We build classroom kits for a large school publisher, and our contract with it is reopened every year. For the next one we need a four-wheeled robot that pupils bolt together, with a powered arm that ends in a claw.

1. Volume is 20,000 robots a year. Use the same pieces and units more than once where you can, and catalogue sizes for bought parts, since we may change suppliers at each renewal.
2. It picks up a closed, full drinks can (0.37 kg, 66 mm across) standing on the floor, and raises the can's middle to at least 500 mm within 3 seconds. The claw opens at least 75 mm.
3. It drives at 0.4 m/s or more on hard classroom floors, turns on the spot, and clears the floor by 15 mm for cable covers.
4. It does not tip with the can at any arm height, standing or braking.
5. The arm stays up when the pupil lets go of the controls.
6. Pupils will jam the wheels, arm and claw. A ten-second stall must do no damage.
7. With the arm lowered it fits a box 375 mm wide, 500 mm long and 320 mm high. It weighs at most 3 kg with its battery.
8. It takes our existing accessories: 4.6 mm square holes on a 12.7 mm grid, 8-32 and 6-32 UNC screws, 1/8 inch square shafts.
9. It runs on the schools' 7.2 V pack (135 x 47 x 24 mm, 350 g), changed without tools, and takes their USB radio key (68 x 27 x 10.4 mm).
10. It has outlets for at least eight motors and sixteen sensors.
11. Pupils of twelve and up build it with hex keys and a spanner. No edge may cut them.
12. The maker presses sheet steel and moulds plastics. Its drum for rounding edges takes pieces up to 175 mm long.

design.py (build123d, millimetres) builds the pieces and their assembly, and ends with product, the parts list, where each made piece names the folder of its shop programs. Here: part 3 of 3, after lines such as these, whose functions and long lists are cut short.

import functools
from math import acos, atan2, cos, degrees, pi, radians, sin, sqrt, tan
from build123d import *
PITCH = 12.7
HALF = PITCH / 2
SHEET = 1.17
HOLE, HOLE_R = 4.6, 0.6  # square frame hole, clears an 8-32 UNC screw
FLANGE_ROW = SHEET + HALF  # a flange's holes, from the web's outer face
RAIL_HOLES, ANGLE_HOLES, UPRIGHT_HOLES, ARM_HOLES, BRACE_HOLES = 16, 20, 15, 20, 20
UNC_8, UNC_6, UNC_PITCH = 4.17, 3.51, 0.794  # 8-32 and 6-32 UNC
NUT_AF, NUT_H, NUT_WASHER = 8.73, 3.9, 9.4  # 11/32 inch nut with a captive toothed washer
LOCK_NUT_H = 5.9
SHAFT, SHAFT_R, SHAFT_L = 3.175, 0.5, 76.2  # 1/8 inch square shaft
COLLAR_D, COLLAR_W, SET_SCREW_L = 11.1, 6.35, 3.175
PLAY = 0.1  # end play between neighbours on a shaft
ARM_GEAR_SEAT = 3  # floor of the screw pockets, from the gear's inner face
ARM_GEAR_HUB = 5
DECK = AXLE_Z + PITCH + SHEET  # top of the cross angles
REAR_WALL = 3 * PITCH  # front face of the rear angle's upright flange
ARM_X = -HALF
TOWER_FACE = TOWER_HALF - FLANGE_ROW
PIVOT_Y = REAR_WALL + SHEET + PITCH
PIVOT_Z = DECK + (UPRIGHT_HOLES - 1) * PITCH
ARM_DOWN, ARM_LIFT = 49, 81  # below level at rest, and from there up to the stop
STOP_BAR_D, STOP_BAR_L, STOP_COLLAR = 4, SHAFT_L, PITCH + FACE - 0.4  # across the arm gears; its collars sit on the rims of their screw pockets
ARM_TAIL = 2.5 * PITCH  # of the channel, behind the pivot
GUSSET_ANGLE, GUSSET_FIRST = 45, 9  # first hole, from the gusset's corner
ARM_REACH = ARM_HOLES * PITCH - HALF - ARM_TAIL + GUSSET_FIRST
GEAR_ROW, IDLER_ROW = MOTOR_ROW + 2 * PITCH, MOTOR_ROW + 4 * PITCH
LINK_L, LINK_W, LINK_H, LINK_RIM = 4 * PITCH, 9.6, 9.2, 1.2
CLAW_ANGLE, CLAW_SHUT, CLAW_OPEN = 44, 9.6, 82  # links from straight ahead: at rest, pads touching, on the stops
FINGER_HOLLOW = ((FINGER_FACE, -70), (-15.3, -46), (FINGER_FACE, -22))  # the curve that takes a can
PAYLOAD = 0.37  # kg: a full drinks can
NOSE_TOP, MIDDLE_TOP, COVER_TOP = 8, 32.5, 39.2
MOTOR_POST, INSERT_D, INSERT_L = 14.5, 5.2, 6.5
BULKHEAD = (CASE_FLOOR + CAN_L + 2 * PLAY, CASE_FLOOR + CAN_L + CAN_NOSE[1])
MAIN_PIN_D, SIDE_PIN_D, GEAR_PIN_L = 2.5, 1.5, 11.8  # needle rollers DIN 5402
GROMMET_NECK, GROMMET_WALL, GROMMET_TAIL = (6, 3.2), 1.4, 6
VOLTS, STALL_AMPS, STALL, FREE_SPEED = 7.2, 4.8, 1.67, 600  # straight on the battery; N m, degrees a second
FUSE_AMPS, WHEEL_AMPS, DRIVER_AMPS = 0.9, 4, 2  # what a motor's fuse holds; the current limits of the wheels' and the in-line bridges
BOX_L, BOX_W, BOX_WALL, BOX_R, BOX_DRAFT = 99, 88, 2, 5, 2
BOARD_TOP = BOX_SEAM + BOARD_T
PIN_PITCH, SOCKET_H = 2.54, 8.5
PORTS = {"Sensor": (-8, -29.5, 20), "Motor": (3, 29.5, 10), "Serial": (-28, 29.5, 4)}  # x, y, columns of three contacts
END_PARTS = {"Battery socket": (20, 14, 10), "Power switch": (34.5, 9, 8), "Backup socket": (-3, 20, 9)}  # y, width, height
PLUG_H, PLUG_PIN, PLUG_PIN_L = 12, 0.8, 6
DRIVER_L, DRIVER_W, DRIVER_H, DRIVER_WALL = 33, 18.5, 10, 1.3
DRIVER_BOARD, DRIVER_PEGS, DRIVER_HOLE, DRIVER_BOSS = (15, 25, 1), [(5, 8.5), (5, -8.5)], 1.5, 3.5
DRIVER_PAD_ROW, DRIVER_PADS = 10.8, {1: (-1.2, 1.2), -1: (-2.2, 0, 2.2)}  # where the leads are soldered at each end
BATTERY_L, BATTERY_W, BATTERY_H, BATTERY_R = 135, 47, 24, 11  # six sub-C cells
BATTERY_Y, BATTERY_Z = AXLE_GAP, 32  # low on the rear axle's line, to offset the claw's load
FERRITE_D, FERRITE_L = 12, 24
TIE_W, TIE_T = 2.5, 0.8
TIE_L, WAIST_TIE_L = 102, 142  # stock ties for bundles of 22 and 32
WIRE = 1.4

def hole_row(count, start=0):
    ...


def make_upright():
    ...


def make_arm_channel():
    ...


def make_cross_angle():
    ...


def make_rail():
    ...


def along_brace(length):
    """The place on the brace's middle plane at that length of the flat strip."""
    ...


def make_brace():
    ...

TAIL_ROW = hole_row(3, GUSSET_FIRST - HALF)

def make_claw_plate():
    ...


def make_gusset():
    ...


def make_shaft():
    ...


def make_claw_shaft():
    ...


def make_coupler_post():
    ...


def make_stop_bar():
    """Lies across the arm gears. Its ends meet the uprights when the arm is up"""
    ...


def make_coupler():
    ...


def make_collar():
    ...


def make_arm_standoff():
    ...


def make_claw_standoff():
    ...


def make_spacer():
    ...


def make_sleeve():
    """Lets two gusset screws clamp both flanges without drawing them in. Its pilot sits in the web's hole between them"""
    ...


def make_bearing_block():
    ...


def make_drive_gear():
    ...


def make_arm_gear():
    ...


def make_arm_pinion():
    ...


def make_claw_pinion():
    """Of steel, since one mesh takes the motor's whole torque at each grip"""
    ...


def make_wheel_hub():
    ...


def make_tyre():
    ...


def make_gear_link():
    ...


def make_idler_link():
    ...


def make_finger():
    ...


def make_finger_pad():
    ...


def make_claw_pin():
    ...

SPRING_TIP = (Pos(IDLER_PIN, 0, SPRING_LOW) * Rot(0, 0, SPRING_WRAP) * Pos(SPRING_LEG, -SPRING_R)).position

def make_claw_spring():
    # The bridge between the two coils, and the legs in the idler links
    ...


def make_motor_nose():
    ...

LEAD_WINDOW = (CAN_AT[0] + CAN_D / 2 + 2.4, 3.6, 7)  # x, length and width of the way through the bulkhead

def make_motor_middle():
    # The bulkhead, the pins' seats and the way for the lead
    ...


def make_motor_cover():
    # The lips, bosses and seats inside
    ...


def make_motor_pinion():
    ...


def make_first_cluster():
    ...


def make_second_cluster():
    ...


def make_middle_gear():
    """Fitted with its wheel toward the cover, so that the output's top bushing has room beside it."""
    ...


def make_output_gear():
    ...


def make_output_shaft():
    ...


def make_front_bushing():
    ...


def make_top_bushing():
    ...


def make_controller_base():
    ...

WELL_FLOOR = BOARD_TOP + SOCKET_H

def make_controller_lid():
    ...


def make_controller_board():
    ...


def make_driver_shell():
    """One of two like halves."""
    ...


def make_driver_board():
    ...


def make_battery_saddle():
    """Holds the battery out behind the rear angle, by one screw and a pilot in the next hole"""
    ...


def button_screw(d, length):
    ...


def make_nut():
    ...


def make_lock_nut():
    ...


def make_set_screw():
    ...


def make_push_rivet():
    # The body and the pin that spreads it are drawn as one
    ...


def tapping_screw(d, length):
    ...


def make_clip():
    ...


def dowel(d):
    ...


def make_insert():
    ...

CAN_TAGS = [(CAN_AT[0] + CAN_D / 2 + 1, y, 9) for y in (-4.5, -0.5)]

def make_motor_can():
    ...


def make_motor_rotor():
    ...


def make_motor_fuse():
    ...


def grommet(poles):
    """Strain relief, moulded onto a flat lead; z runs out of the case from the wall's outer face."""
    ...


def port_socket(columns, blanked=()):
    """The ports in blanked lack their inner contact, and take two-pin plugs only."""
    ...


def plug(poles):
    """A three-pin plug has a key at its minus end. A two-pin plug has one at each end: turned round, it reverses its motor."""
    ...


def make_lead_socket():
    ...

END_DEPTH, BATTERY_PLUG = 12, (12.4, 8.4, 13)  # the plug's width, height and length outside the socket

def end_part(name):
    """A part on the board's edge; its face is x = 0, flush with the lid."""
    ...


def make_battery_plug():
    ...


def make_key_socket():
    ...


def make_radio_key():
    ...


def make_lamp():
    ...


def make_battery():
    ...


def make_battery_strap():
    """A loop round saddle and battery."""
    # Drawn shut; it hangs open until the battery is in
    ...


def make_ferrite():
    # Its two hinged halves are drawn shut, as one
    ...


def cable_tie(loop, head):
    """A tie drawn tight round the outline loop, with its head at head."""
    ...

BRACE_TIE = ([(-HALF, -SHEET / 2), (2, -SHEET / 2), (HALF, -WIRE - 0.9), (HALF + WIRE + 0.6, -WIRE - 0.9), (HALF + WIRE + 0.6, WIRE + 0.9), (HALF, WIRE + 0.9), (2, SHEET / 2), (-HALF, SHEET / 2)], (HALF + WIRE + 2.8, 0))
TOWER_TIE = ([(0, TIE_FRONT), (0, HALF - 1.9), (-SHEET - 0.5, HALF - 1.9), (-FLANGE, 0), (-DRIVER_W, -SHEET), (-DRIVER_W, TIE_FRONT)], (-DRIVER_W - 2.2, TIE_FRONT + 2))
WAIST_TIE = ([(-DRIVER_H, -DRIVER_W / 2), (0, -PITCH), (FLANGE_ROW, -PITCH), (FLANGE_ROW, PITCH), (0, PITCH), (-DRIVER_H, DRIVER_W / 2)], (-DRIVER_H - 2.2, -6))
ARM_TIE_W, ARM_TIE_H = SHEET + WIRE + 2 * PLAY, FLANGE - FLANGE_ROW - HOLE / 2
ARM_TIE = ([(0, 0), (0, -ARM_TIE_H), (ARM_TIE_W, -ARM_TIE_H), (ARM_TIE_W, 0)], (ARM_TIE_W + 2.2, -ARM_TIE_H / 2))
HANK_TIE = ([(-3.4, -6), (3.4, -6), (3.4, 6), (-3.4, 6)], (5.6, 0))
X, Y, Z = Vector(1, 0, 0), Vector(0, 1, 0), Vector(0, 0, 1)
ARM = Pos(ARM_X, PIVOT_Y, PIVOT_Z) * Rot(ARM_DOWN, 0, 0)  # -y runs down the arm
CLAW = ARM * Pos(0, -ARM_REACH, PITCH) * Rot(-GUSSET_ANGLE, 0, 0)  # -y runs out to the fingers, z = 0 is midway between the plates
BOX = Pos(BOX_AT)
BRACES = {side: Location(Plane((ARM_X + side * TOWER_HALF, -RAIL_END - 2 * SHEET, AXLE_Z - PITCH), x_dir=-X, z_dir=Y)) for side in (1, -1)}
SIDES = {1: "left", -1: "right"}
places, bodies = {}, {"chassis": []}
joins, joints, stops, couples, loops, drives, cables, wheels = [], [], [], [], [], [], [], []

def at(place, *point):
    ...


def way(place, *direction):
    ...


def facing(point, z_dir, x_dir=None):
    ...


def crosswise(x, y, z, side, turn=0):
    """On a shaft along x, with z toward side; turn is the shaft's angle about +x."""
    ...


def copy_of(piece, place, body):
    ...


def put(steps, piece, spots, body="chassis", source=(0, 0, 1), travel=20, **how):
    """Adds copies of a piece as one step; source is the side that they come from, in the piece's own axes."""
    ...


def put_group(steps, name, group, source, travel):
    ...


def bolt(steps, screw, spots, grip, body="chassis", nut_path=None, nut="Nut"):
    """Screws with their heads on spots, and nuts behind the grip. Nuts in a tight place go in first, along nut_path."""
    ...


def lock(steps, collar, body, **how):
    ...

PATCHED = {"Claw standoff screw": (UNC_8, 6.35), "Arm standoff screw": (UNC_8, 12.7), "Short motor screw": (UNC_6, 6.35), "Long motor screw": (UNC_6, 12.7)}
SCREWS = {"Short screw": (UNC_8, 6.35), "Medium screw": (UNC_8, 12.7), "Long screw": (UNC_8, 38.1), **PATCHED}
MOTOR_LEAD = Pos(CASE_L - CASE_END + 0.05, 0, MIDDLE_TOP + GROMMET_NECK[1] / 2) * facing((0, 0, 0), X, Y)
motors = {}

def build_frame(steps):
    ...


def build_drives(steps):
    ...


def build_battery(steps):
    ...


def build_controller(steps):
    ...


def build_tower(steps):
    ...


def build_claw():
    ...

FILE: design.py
def build_arm(steps):
    group = []
    on_gear = lambda side, x, y=0, z=0: ARM * crosswise(side * x, y, z, side)
    put(group, "Arm channel", ARM * Pos(0, ARM_TAIL, PITCH + FLANGE_ROW) * Rot(180, 0, 0), "arm")
    for side in SIDES:
        put(group, "Arm gear", on_gear(side, PITCH), "arm", travel=15)
        ends = (2 * PITCH, -2 * PITCH)
        put(group, "Nut", [on_gear(side, PITCH - SHEET, y, PITCH) * Rot(180, 0, 0) for y in ends], "arm", (0, -1, 0) if side < 0 else (0, 1, 0), 20)
        put(group, "Medium screw", [on_gear(side, PITCH + ARM_GEAR_SEAT, y, PITCH) for y in ends], "arm", travel=14)
    put(group, "Arm standoff", on_gear(1, -PITCH, -PITCH, -PITCH), "arm", (0, -1, 0), 40)
    for side in SIDES:
        put(group, "Arm standoff screw", on_gear(side, PITCH + ARM_GEAR_SEAT, -PITCH, -PITCH), "arm", travel=14)
    bar = put(group, "Stop bar", on_gear(-1, -STOP_BAR_L / 2, 2 * PITCH, -PITCH), "arm", travel=STOP_BAR_L)
    for side in SIDES:
        collar = on_gear(side, STOP_COLLAR, 2 * PITCH, -PITCH)
        put(group, "Shaft collar", collar, "arm", travel=25)
        lock(group, collar, "arm")
        stops.append({"joint": "arm", "at": -ARM_LIFT, "between": [bar, f"Upright-{1 if side > 0 else 2}"]})
    put(group, "Gusset sleeve", on_gear(1, 0, GUSSET_FIRST + HALF - ARM_REACH, PITCH), "arm", (0, -1, 0), 15)
    gusset = CLAW * Pos(-PITCH, 0, 0) * facing((0, 0, 0), -X, -Y)
    in_claw, in_arm = ([gusset * Rot(0, 0, turn) * Pos(x, 0, SHEET) for x in TAIL_ROW[:2]] for turn in (0, 180 - GUSSET_ANGLE))
    put(group, "Gusset", gusset, "arm", travel=10)
    put(group, "Long screw", in_arm, "arm", travel=SCREWS["Long screw"][1] + 1)
    put(group, "Gusset", gusset * Pos(0, 0, -2 * PITCH - SHEET), "arm", (0, 0, -1), 14)
    put(group, "Lock nut", [head * Pos(0, 0, -2 * (PITCH + SHEET)) * Rot(180, 0, 0) for head in in_arm], "arm", travel=12)
    put_group(group, "claw", build_claw(), way(CLAW, 0, -1, 0), 30)
    bolt(group, "Long screw", in_claw, 2 * (PITCH + SHEET), "arm", nut="Lock nut")
    put_group(steps, "arm", group, Z, 120)
    collars = [on_gear(side, PITCH + ARM_GEAR_HUB) for side in SIDES]
    steps[-2]["steps"] += [{"put": [copy_of("Shaft collar", collar, "arm")], "from": X * side, "travel": 10} for side, collar in zip(SIDES, collars)]
    put(steps, "Shaft", on_gear(-1, -SHAFT_L / 2), "arm", travel=SHAFT_L)
    for side, collar in zip(SIDES, collars):  # in over the gear's rim, past the stop bar
        lock(steps, collar, "arm", path=[way(ARM, 0, 5, 0), X * side * 0.6, way(ARM, 0, 60, 0)])


def build_braces(steps):
    rows = hole_row(BRACE_HOLES)
    for brace in BRACES.values():
        put(steps, "Brace", brace, source=(0, 0, -1), travel=15)
        for pair in (rows[:2], rows[-2:]):
            bolt(steps, "Short screw", [brace * along_brace(d) * Pos(0, 0, -SHEET / 2) * Rot(180, 0, 0) for d in pair], 2 * SHEET)


DRIVERS = {"claw": facing((ARM_X - TOWER_FACE - DRIVER_W / 2, REAR_WALL + SHEET - DRIVER_H / 2, PIVOT_Z + 4.2), -Y, X),
           "arm": facing((ARM_X + TOWER_FACE - DRIVER_H / 2, PIVOT_Y, DECK + 4.5 * PITCH), -X, Y)}
DRIVER_LEADS = {end: facing((0, end * DRIVER_L / 2, 0), Y * end, X) for end in (1, -1)}


def build_drivers(steps):
    for name, place in DRIVERS.items():
        group = []
        back = put(group, "Driver shell", place * Rot(180, 0, 0))
        put(group, "Driver board", place * Pos(0, 0, -DRIVER_BOARD[2] / 2), travel=6)
        steps_from = way(place, 0, 0, 1)
        group.append({"put": [copy_of(piece, place * DRIVER_LEADS[end], "chassis") for piece, end in (("Grommet", 1), ("Wide grommet", -1))], "from": steps_from, "travel": 6})
        front = put(group, "Driver shell", place, travel=8)
        joins.append([front, back, "weld"])  # ultrasonic
        put_group(steps, f"{name} driver", group, steps_from, 20)
        if name == "claw":
            ties = put(steps, "Tower tie", [Pos(ARM_X - TOWER_FACE, REAR_WALL + 2 * SHEET, PIVOT_Z + k * HALF) for k in (1, -1)], in_place="tied")
        else:
            ties = [put(steps, "Waist tie", Pos(ARM_X + TOWER_FACE, PIVOT_Y, place.position.Z), in_place="tied")]
        joins.extend([tie, held, "tie"] for tie in ties for held in (front, "Upright-2" if name == "claw" else "Upright-1"))


# ---------------------------------------------------------------- wiring
RED, BLACK_WIRE, ORANGE, WHITE = "#b3202a plastic", "black plastic", "#e06a1f plastic", "white plastic"
PAIR, TRIPLE = (RED, BLACK_WIRE), (WHITE, ORANGE, BLACK_WIRE)  # the three are pulse, plus and minus


def knot(point, heading=None, flat=None, body="chassis"):
    """A point on a flat lead: flat is the way in which its wires lie side by side."""
    return body, Vector(point), heading and Vector(heading).normalized(), flat


def knots(place, spots, body="chassis", back=False):
    """A lead along the z of place, with its wires side by side along x."""
    return [knot(at(place, 0, 0, z), way(place, 0, 0, -1 if back else 1), way(place, 1, 0, 0), body) for z in spots]


def lead(route, colours, d=WIRE, starts=()):
    """Draws the wires of a flat lead along route; starts are their own terminals."""
    wires, flat = [[] for _ in colours], None
    for k, (body, point, heading, given) in enumerate(route):
        heading = heading or ((route[k + 1][1] - point).normalized() + (point - route[k - 1][1]).normalized()).normalized()
        flat = flat if given is None else given * (-1 if flat and given.dot(flat) < 0 else 1)
        flat = (flat - heading * flat.dot(heading)).normalized()
        for i, wire in enumerate(wires):
            wire.append([body, point + flat * d * (i - (len(colours) - 1) / 2), heading])
    for wire, start in zip(wires, starts):
        wire.insert(0, start)
    cables.extend({"d": d, "finish": colour, "through": wire} for colour, wire in zip(colours, wires))


def motor_lead(name, route):
    """From the fuse and the can's other tag, through the bulkhead and the grommet, and on along route."""
    place, body, _ = motors[name]
    up, across = way(place, 0, 0, 1), way(place, 0, -1, 0)
    starts = [[body, at(place, CAN_TAGS[1][0], 1, CAN_TAGS[1][2] + 9.2), up], [body, at(place, CAN_TAGS[0][0] + 1, *CAN_TAGS[0][1:]), up]]
    inside = [knot(at(place, LEAD_WINDOW[0] - 0.6, 0, z), up, across, body) for z in (BULKHEAD[0], MIDDLE_TOP - 3)]
    lead(inside + knots(place * MOTOR_LEAD, (0, GROMMET_TAIL), body) + route, PAIR, starts=starts)


def driver_lead(name, end, route):
    """From the pads at one end of a driver's board, through the grommet, and on along route."""
    place = DRIVERS[name]
    starts = [["chassis", at(place, x, end * DRIVER_PAD_ROW, (DRIVER_BOARD[2] + WIRE) / 2), way(place, 0, end, 0)] for x in DRIVER_PADS[end]]
    lead(knots(place * DRIVER_LEADS[end], (-GROMMET_WALL - 0.7, GROMMET_TAIL)) + route, PAIR if end > 0 else TRIPLE, starts=starts)


def ferrite(steps, start, toward, source, body="chassis"):
    """A sleeve that is clipped on the lead from the side source."""
    heading = (Vector(toward) - Vector(start)).normalized()
    put(steps, "Ferrite", facing(Vector(start) + heading * FERRITE_L / 2, heading), body, path=[source.normalized() * 60])
    return [knot(Vector(start) + heading * run, heading, None, body) for run in (0, FERRITE_L)]

def brace_tie(steps, side, notch, edge, down=False):
    """A tie in the brace's notch of that number, with the lead along its edge toward +x (1) or -x (-1)."""
    place = BRACES[side] * along_brace(notch * PITCH) * Rot(-90, 0, 0) * Rot(0, 0, 90 + edge * 90)
    joins.append([put(steps, "Brace tie", place, in_place="tied"), f"Brace-{1 if side > 0 else 2}", "tie"])
    return knots(place * Pos(HALF + WIRE / 2 + 0.3, 0) * Rot(0, 0, 90), (0,), back=down)


def arm_tie(steps, along, down=False):
    """A tie through a hole of the arm's right flange, with the lead inside the channel."""
    place = ARM * Pos(-PITCH, -along, PITCH - HOLE / 2) * Rot(90, 0, 0)
    joins.append([put(steps, "Arm tie", place, "arm", in_place="tied"), "Arm channel-1", "tie"])
    return knots(place * Pos(SHEET + WIRE / 2 + PLAY, -ARM_TIE_H / 2) * Rot(0, 0, 90), (0,), "arm", back=not down)


def port(steps, number, poles):
    x, y, columns = PORTS["Motor"]
    place = BOX * Pos(x + (number - (columns + 1) / 2) * PIN_PITCH, y + (3 - poles) * PIN_PITCH / 2, WELL_FLOOR)
    joins.append([put(steps, "Motor plug" if poles == 2 else "Driver plug", place, path=[Z * 25, Y * 10, Y * 90]), "Motor socket-1", "press"])
    return knots(place * Rot(0, 0, 90), (PLUG_H + 6, PLUG_H), back=True)


def coupling(steps, place, body="chassis"):
    """A motor's plug in its driver's socket; gives the ends of both leads."""
    socket = put(steps, "Lead socket", place, body, (0, 0, -1), 5)
    joins.append([put(steps, "Motor plug", place, body, travel=8), socket, "press"])
    return knots(place * Rot(0, 0, 90), (PLUG_H,), body, back=True), knots(place * Rot(0, 0, 90), (-PLUG_H,), body)


def build_wiring(steps):
    on_arm = lambda x, along, up: knot(at(ARM, x, -along, up), body="arm")
    on_claw = lambda x, along, up: knot(at(CLAW, x, -along, up), body="arm")
    motor_lead("left motor", [knot((51.5, -57, 52)), *ferrite(steps, (48, -66, 62), (45.5, -72, 85), X + Z * 2), *brace_tie(steps, 1, 6, 1), *brace_tie(steps, 1, 10, 1),
                              knot((37, -16, 139.5)), knot((24, -9, 138)), knot((0, -12, 131)), knot((-22, -6, 114)), *port(steps, 1, 2)])
    motor_lead("right motor", [knot((-56, -55, 50)), knot((-68, -62, 48)), *ferrite(steps, (-76, -62, 57), (-76, -62, 81), Z), knot((-72, -66, 90.5)), knot((-60, -71, 93)),
                               *brace_tie(steps, -1, 6, -1), *brace_tie(steps, -1, 10, -1), knot((-49.5, -16, 139)), knot((-38, -3, 135)), knot((-22, 7, 125)), knot((-8, 5, 111)), *port(steps, 10, 2)])
    motor_end, socket_end = coupling(steps, ARM * facing((-4, -140, PITCH), -Y, Z), "arm")
    motor_lead("claw motor", [on_claw(-35, 57, 50), on_claw(-34.5, 46, 34), *ferrite(steps, at(CLAW, -31, -42, 23), at(CLAW, -24, -35, 1), -X, "arm"), on_claw(-20.5, 27, -8),
                              on_claw(-18.5, 10, -12), on_arm(-12, 205, -1), on_arm(-9.6, 192, 4.5), *arm_tie(steps, 14 * PITCH), *motor_end])
    driver_lead("claw", 1, [knot((-41, 31, 277)), knot((-38, 24, 269)), knot((-44.5, 22.5, 246)), on_arm(-21, 58, 3), on_arm(-11, 73, 1), on_arm(-9.2, 88, 5.5),
                            *arm_tie(steps, 8 * PITCH, down=True), *socket_end])
    driver_lead("claw", -1, [knot((-44, 32.5, 207)), knot((-38.5, 27.5, 191)), *brace_tie(steps, -1, 15, 1, down=True), knot((-31, 6, 160), flat=X + Y / 2),
                             knot((-18, -1, 128), flat=X - Y / 2), *port(steps, 5, 3)])
    motor_end, socket_end = coupling(steps, facing((25, 70, 72), X, Y))
    hank = [knot((x, PIVOT_Y + side * 4.6, z), Z * -side, X) for x, side, run in ((40.3, 1, (99, 77)), (42, -1, (77, 98)), (43.7, 1, (98, 79))) for z in run]
    hank[2:2], hank[5:5] = [knot((41.1, PIVOT_Y, 72.4), -Y, X)], [knot((42.9, PIVOT_Y, 102.6), Y, X)]
    motor_lead("arm motor", [knot((68, 53, 140)), knot((53, 55, 139)), *ferrite(steps, (44, 55, 132), (39, 55, 108.5), X + Y / 2), *hank, knot((44, 63, 72), Y), *motor_end])
    put(steps, "Hank tie", Pos(42, PIVOT_Y, 88), in_place="tied")
    driver_lead("arm", 1, [knot((15, 55, 88)), knot((6, 64, 77)), *socket_end])
    driver_lead("arm", -1, [knot((13, 48, 162)), knot((-3, 37, 171)), knot((-11, 15, 145)), *port(steps, 7, 3)])
    y, _, height = END_PARTS["Battery socket"]
    place = BOX * Pos(BOX_L / 2 - 0.3, y, BOARD_TOP + height / 2)
    joins.append([put(steps, "Battery plug", place, path=[X * 12, Z * 60]), "Battery socket-1", "press"])
    back = at(place, BATTERY_PLUG[2], 0, 0)
    lead([knot(back, X, -Y), knot(back + Vector(6.4, 0, -6.4), -Z), knot(back + Vector(4.3, 0, -11.2), (-1, 0, -1)), knot((42, -8, 55)), knot((43, 0, 42.5)), knot((47, 16, 32.5)),
          knot((BATTERY_L / 2 - 8, BATTERY_Y - BATTERY_W / 2, BATTERY_Z), Y, X)], PAIR, 2)


def build_robot():
    steps = []
    build_frame(steps)
    build_drives(steps)
    build_battery(steps)
    build_tower(steps)
    build_controller(steps)
    build_arm(steps)
    build_braces(steps)
    build_drivers(steps)
    put(steps, "Battery", Pos(0, BATTERY_Y, BATTERY_Z), source=(0, 0, -1), travel=30)
    build_wiring(steps)
    return steps


def copies(piece, shape):
    return [place * shape for place in places[piece]]


def made(folder, material, finish):
    return {"folder": folder, "material": material, "finish": finish}


def bought(name, finish, material, grams=None, **more):
    return {"bought": name, "finish": finish, "material": material, **({"grams": grams} if grams else {}), **more}


def thread(male, d, z0, z1):
    return [{"male": male, "d": d, "pitch": UNC_PITCH, "from": [0, 0, z0], "to": [0, 0, z1]}]


if __name__ == "__main__":
    order = build_robot()
    assembly = Compound(children=[
        *copies("Chassis rail", make_rail()),  # Chassis rail
        *copies("Cross angle", make_cross_angle()),  # Cross angle
        *copies("Upright", make_upright()),  # Upright
        *copies("Arm channel", make_arm_channel()),  # Arm channel
        *copies("Brace", make_brace()),  # Brace
        *copies("Claw plate", make_claw_plate()),  # Claw plate
        *copies("Gusset", make_gusset()),  # Gusset
        *copies("Shaft", make_shaft()),  # Shaft
        *copies("Claw shaft", make_claw_shaft()),  # Claw shaft
        *copies("Coupler post", make_coupler_post()),  # Coupler post
        *copies("Stop bar", make_stop_bar()),  # Stop bar
        *copies("Shaft coupler", make_coupler()),  # Shaft coupler
        *copies("Shaft collar", make_collar()),  # Shaft collar
        *copies("Arm standoff", make_arm_standoff()),  # Arm standoff
        *copies("Claw standoff", make_claw_standoff()),  # Claw standoff
        *copies("Spacer", make_spacer()),  # Spacer
        *copies("Gusset sleeve", make_sleeve()),  # Gusset sleeve
        *copies("Bearing block", make_bearing_block()),  # Bearing block
        *copies("Drive gear", make_drive_gear()),  # Drive gear
        *copies("Arm gear", make_arm_gear()),  # Arm gear
        *copies("Arm pinion", make_arm_pinion()),  # Arm pinion
        *copies("Claw pinion", make_claw_pinion()),  # Claw pinion
        *copies("Wheel hub", make_wheel_hub()),  # Wheel hub
        *copies("Tyre", make_tyre()),  # Tyre
        *copies("Gear link", make_gear_link()),  # Gear link
        *copies("Idler link", make_idler_link()),  # Idler link
        *copies("Finger", make_finger()),  # Finger
        *copies("Finger pad", make_finger_pad()),  # Finger pad
        *copies("Claw pin", make_claw_pin()),  # Claw pin
        *copies("Claw spring", make_claw_spring()),  # Claw spring
        *copies("Motor nose", make_motor_nose()),  # Motor nose
        *copies("Motor middle case", make_motor_middle()),  # Motor middle case
        *copies("Motor cover", make_motor_cover()),  # Motor cover
        *copies("Motor pinion", make_motor_pinion()),  # Motor pinion
        *copies("First cluster gear", make_first_cluster()),  # First cluster gear
        *copies("Second cluster gear", make_second_cluster()),  # Second cluster gear
        *copies("Motor middle gear", make_middle_gear()),  # Motor middle gear
        *copies("Motor output gear", make_output_gear()),  # Motor output gear
        *copies("Motor output shaft", make_output_shaft()),  # Motor output shaft
        *copies("Front bushing", make_front_bushing()),  # Front bushing
        *copies("Top bushing", make_top_bushing()),  # Top bushing
        *copies("Controller base", make_controller_base()),  # Controller base
        *copies("Controller lid", make_controller_lid()),  # Controller lid
        *copies("Controller board", make_controller_board()),  # Controller board
        *copies("Driver shell", make_driver_shell()),  # Driver shell
        *copies("Driver board", make_driver_board()),  # Driver board
        *copies("Battery saddle", make_battery_saddle()),  # Battery saddle
        *copies("Short screw", button_screw(*SCREWS["Short screw"])),  # Short screw
        *copies("Medium screw", button_screw(*SCREWS["Medium screw"])),  # Medium screw
        *copies("Long screw", button_screw(*SCREWS["Long screw"])),  # Long screw
        *copies("Claw standoff screw", button_screw(*SCREWS["Claw standoff screw"])),  # Claw standoff screw
        *copies("Arm standoff screw", button_screw(*SCREWS["Arm standoff screw"])),  # Arm standoff screw
        *copies("Short motor screw", button_screw(*SCREWS["Short motor screw"])),  # Short motor screw
        *copies("Long motor screw", button_screw(*SCREWS["Long motor screw"])),  # Long motor screw
        *copies("Nut", make_nut()),  # Nut
        *copies("Lock nut", make_lock_nut()),  # Lock nut
        *copies("Set screw", make_set_screw()),  # Set screw
        *copies("Push rivet", make_push_rivet()),  # Push rivet
        *copies("Case screw", tapping_screw(2.2, 13)),  # Case screw
        *copies("Controller screw", tapping_screw(2.9, 13)),  # Controller screw
        *copies("Retaining clip", make_clip()),  # Retaining clip
        *copies("Main gear pin", dowel(MAIN_PIN_D)),  # Main gear pin
        *copies("Side gear pin", dowel(SIDE_PIN_D)),  # Side gear pin
        *copies("Post insert", make_insert()),  # Post insert
        *copies("Motor can", make_motor_can()),  # Motor can
        *copies("Motor rotor", make_motor_rotor()),  # Motor rotor
        *copies("Motor fuse", make_motor_fuse()),  # Motor fuse
        *copies("Grommet", grommet(2)),  # Grommet
        *copies("Wide grommet", grommet(3)),  # Wide grommet
        *copies("Sensor socket", port_socket(PORTS["Sensor"][2])),  # Sensor socket
        *copies("Motor socket", port_socket(PORTS["Motor"][2], (1, PORTS["Motor"][2]))),  # Motor socket
        *copies("Serial socket", port_socket(PORTS["Serial"][2])),  # Serial socket
        *copies("Battery socket", end_part("Battery socket")),  # Battery socket
        *copies("Power switch", end_part("Power switch")),  # Power switch
        *copies("Backup socket", end_part("Backup socket")),  # Backup socket
        *copies("Key socket", make_key_socket()),  # Key socket
        *copies("Status lamp", make_lamp()),  # Status lamp
        *copies("Radio key", make_radio_key()),  # Radio key
        *copies("Battery", make_battery()),  # Battery
        *copies("Battery strap", make_battery_strap()),  # Battery strap
        *copies("Tower tie", cable_tie(*TOWER_TIE)),  # Tower tie
        *copies("Waist tie", cable_tie(*WAIST_TIE)),  # Waist tie
        *copies("Brace tie", cable_tie(*BRACE_TIE)),  # Brace tie
        *copies("Arm tie", cable_tie(*ARM_TIE)),  # Arm tie
        *copies("Hank tie", cable_tie(*HANK_TIE)),  # Hank tie
        *copies("Ferrite", make_ferrite()),  # Ferrite
        *copies("Motor plug", plug(2)),  # Motor plug
        *copies("Driver plug", plug(3)),  # Driver plug
        *copies("Lead socket", make_lead_socket()),  # Lead socket
        *copies("Battery plug", make_battery_plug()),  # Battery plug
    ])

    PLATED, GEAR_GREEN, CLAW_GREEN, BLACK = "zinc steel", "#11604c plastic", "#3f7550 plastic", "#1d1d1f plastic"
    STEEL, ACETAL, MOTOR = "steel DC01", "acetal (POM)", f"brushed DC can motor, frame 130, short shaft, {VOLTS} V, 15000 rpm, {STALL_AMPS} A stalled"
    product = {
        "name": "Clawbot classroom robot",
        "yearly": 20000,
        "pieces": {
            "Chassis rail": made("chassis_rail", STEEL, PLATED),
            "Cross angle": made("cross_angle", STEEL, PLATED),
            "Upright": made("upright", STEEL, PLATED),
            "Arm channel": made("arm_channel", STEEL, PLATED),
            "Brace": made("brace", STEEL, PLATED),
            "Claw plate": made("claw_plate", STEEL, PLATED),
            "Gusset": made("gusset", STEEL, PLATED),
            "Shaft": made("shaft", "steel C45", PLATED),
            "Claw shaft": made("claw_shaft", "steel C45", PLATED),
            "Coupler post": made("coupler_post", "steel C45", PLATED),
            "Stop bar": made("stop_bar", "alloy steel 42CrMo4", "blackened steel"),
            "Shaft coupler": made("shaft_coupler", "sintered steel", "steel"),
            "Shaft collar": made("shaft_collar", "free-cutting steel 11SMnPb30", PLATED),
            "Arm standoff": made("arm_standoff", "aluminium 6061-T6", "aluminium"),
            "Claw standoff": made("claw_standoff", "aluminium 6061-T6", "aluminium"),
            "Spacer": made("spacer", "PA6", BLACK),
            "Gusset sleeve": made("gusset_sleeve", "PA6-GF30", BLACK),
            "Bearing block": made("bearing_block", ACETAL, BLACK),
            "Drive gear": made("drive_gear", ACETAL, GEAR_GREEN),
            "Arm gear": made("arm_gear", ACETAL, GEAR_GREEN),
            "Arm pinion": made("arm_pinion", ACETAL, GEAR_GREEN),
            "Claw pinion": made("claw_pinion", "sintered steel", "steel"),
            "Wheel hub": made("wheel_hub", "ABS", "#38393b plastic"),
            "Tyre": made("tyre", "TPU", "#1f4d3f plastic"),
            "Gear link": made("gear_link", "PA6-GF30", CLAW_GREEN),
            "Idler link": made("idler_link", "PA6", CLAW_GREEN),
            "Finger": made("finger", "PA6", CLAW_GREEN),
            "Finger pad": made("finger_pad", "TPE", "#97948c plastic"),
            "Claw pin": made("claw_pin", "cold-heading steel C10C", "blackened steel"),
            "Claw spring": {**made("claw_spring", "spring steel", "steel"), "flexible": True},
            "Motor nose": made("motor_nose", "PA6-GF30", "#29282a plastic"),
            "Motor middle case": made("motor_middle_case", "PA6-GF30", "#29282a plastic"),
            "Motor cover": made("motor_cover", "PA6-GF30", "#1f767c plastic"),
            "Motor pinion": made("motor_pinion", "brass C360", "brass"),
            "First cluster gear": made("first_cluster_gear", "alloy steel 42CrMo4", "steel"),
            "Second cluster gear": made("second_cluster_gear", "alloy steel 42CrMo4", "steel"),
            "Motor middle gear": made("motor_middle_gear", "alloy steel 42CrMo4", "steel"),
            "Motor output gear": made("motor_output_gear", "alloy steel 42CrMo4", "steel"),
            "Motor output shaft": made("motor_output_shaft", "bolt steel 23MnB4", "steel"),
            "Front bushing": made("front_bushing", "sintered bronze", "bronze"),
            "Top bushing": made("top_bushing", "sintered bronze", "bronze"),
            "Controller base": made("controller_base", "ABS", "#3c3d3f plastic"),
            "Controller lid": made("controller_lid", "ABS", "#7d7c7d plastic"),
            "Controller board": made("controller_board", "FR4", "green mask"),
            "Driver shell": made("driver_shell", "ABS", "#333335 plastic"),
            "Driver board": made("driver_board", "FR4", "green mask"),
            "Battery saddle": made("battery_saddle", "ABS", BLACK),
            **{name: bought(f"button head screw {8 if d == UNC_8 else 6}-32 UNC x {length}{' with nylon patch' * (name in PATCHED)}", "blackened steel", "steel",
                            threads=thread(True, d, 0, -length)) for name, (d, length) in SCREWS.items()},
            "Nut": bought("hexagon nut 8-32 UNC with captive toothed washer", PLATED, "steel", threads=thread(False, UNC_8, 0, NUT_H)),
            "Lock nut": bought("hexagon lock nut 8-32 UNC with nylon ring", PLATED, "steel", threads=thread(False, UNC_8, 0, LOCK_NUT_H)),
            "Set screw": bought("socket set screw 8-32 UNC x 3.175", "blackened steel", "steel", threads=thread(True, UNC_8, 0, -SET_SCREW_L)),
            "Push rivet": bought("two-part nylon push rivet 4.2, grip 7.5", BLACK, "PA6"),
            "Case screw": {"bought": "TAPPING 2.2x13", "finish": "blackened steel"},
            "Controller screw": {"bought": "TAPPING 2.9x13"},
            "Retaining clip": {"bought": "DIN6799 3.2", "finish": "blackened steel"},
            **{f"{name} gear pin": bought(f"hardened needle roller DIN 5402 {d} x {GEAR_PIN_L}", "steel", "steel") for name, d in (("Main", MAIN_PIN_D), ("Side", SIDE_PIN_D))},
            "Post insert": bought("knurled press-in insert 6-32 UNC with pilot", "brass", "brass", threads=thread(False, UNC_6, -0.9, INSERT_L)),
            "Motor can": bought(MOTOR, PLATED, "steel", 30),
            "Motor rotor": bought(MOTOR, "steel", "steel"),
            "Motor fuse": bought(f"self-resetting PTC fuse 16 V, holds {FUSE_AMPS} A, trips at {2 * FUSE_AMPS} A", "yellow plastic", "plastic", 0.4),
            "Grommet": bought("strain relief grommet, moulded on a flat two-wire lead", "black rubber", "rubber"),
            "Wide grommet": bought("strain relief grommet, moulded on a flat three-wire lead", "black rubber", "rubber"),
            **{f"{name} socket": bought(f"socket strip 3 x {columns}, pitch 2.54, 5 A", BLACK, "plastic", 0.25 * columns) for name, (_, _, columns) in PORTS.items()},
            "Battery socket": bought("two-pole battery socket 15 A, board mount", "white plastic", "plastic", 3),
            "Power switch": bought("two-pole slide switch 3 A 12 V DC, board mount", BLACK, "plastic", 2),
            "Backup socket": bought("double socket for backup battery and tether, board mount", BLACK, "plastic", 3),
            "Key socket": bought("USB A socket on a riser with two shell lugs, board mount", "steel", "plastic", 4),
            "Status lamp": bought("green LED 3 mm on a spacer, 10 mA", "#9fc79a plastic", "plastic", 0.3),
            "Radio key": bought("USB radio key 2.4 GHz 5 V", "#3a3536 plastic", "plastic", 16),
            "Battery": bought("NiMH battery pack 7.2 V 3000 mAh", "#1f4f8f plastic", "plastic", 350),
            "Ferrite": bought("clip-on ferrite sleeve 12 x 24", "#2c2a2b plastic", "ferrite", 8),
            "Motor plug": bought("keyed two-pin plug, pitch 2.54, 5 A", "#27406e plastic", "plastic", 0.4),
            "Driver plug": bought("keyed three-pin plug, pitch 2.54, 5 A", BLACK, "plastic", 0.5),
            "Lead socket": bought("two-pin line socket, pitch 2.54, 5 A", BLACK, "plastic", 0.4),
            "Battery plug": bought("two-pole latching battery plug 15 A", "white plastic", "plastic", 3),
            "Battery strap": bought("hook-and-loop strap 15 x 1.2", "black fabric", "fabric", 3),
            **{name: bought(f"nylon cable tie {TIE_W} x {WAIST_TIE_L if name == 'Waist tie' else TIE_L}, releasable", BLACK, "PA6", 0.3, flexible=True) for name in places if name.endswith(" tie")},
        },
        "bodies": bodies,
        "joins": joins,
        # The arm has no brake, and the holding current alone falls short of the load at full reach: gear friction must supply the rest.
        # The stop bar ends its lift, and only the operator its way down
        "joints": joints,
        "stops": stops,
        "loops": loops,
        "couples": couples,
        "drives": drives,
        "tools": [{"on": "Finger-1", "at": at(CLAW, 0, -GEAR_ROW - LINK_L * cos(radians(CLAW_ANGLE)) + FINGER_HOLLOW[1][1], 0), "payload_kg": PAYLOAD}],
        "rolls": {"along": [0, -1, 0], "wheels": wheels},
        "springs": [{"copy": "Claw spring-1", **{end: [f"{SIDES[side]} idler", at(CLAW, side * SPRING_TIP.X, SPRING_TIP.Y - IDLER_ROW, SPRING_TIP.Z)] for end, side in (("from", 1), ("to", -1))}}],
        # Supply: NiMH pack 7.2 V, 12.7 A with every bridge at its limit, by the battery plug, a 15 A fuse and a MOSFET that the power switch works.
        #   The switch cuts all drives, and its second pole the logic's backup battery; there is no other stop button. The supervisor stops them when the radio link is lost.
        #   Motor rail A, 7.2 V, 4 A breaker: ports 1 to 5. Motor rail B, 7.2 V, 4 A breaker: ports 6 to 10. Each feeds two motors: 1.8 A for good, 6 A peak.
        #   Behind a 1.1 A PTC fuse, two step-down converters: 5 V, 0.5 A, for the sensor ports and the radio key; 3.3 V, 0.2 A, for both processors and the lamps.
        # Left motor: H-bridge of port 1, limited to 4 A, by its own two-wire lead. Right motor: H-bridge of port 10, likewise.
        # Claw motor: two-wire lead up the arm to the driver on the right upright, limited to 2 A, then three wires to port 5.
        # Arm motor: two-wire lead to the driver on the left upright, limited to 2 A, then three wires to port 7.
        # A driver whose motor stalls folds back to a holding current of 0.8 A. All bridges short their motor at rest.
        # Each motor has its own PTC fuse. No holding brake, encoder, sensor or fan is fitted.
        "cables": cables,
        "order": order,
        "show": [{"move": {"claw": 30}, "seconds": 0.8}, {"move": {"roll": 180}, "seconds": 1.2}, {"move": {"claw": -20}, "seconds": 0.8},
                 {"move": {"arm": -80}, "seconds": 1.4}, {"move": {"roll": 0}, "seconds": 1.2}, {"move": {"arm": 0}, "seconds": 1.2}, {"move": {"claw": 0}, "seconds": 0.6}],
        "carries": [{"on": ["Finger-1", "Finger-2"], "newtons": round(9.81 * PAYLOAD, 1)}],
        "spec": {"grams": 2400, "volts": VOLTS},  # the mass is an estimate: kit, controller and battery
    }
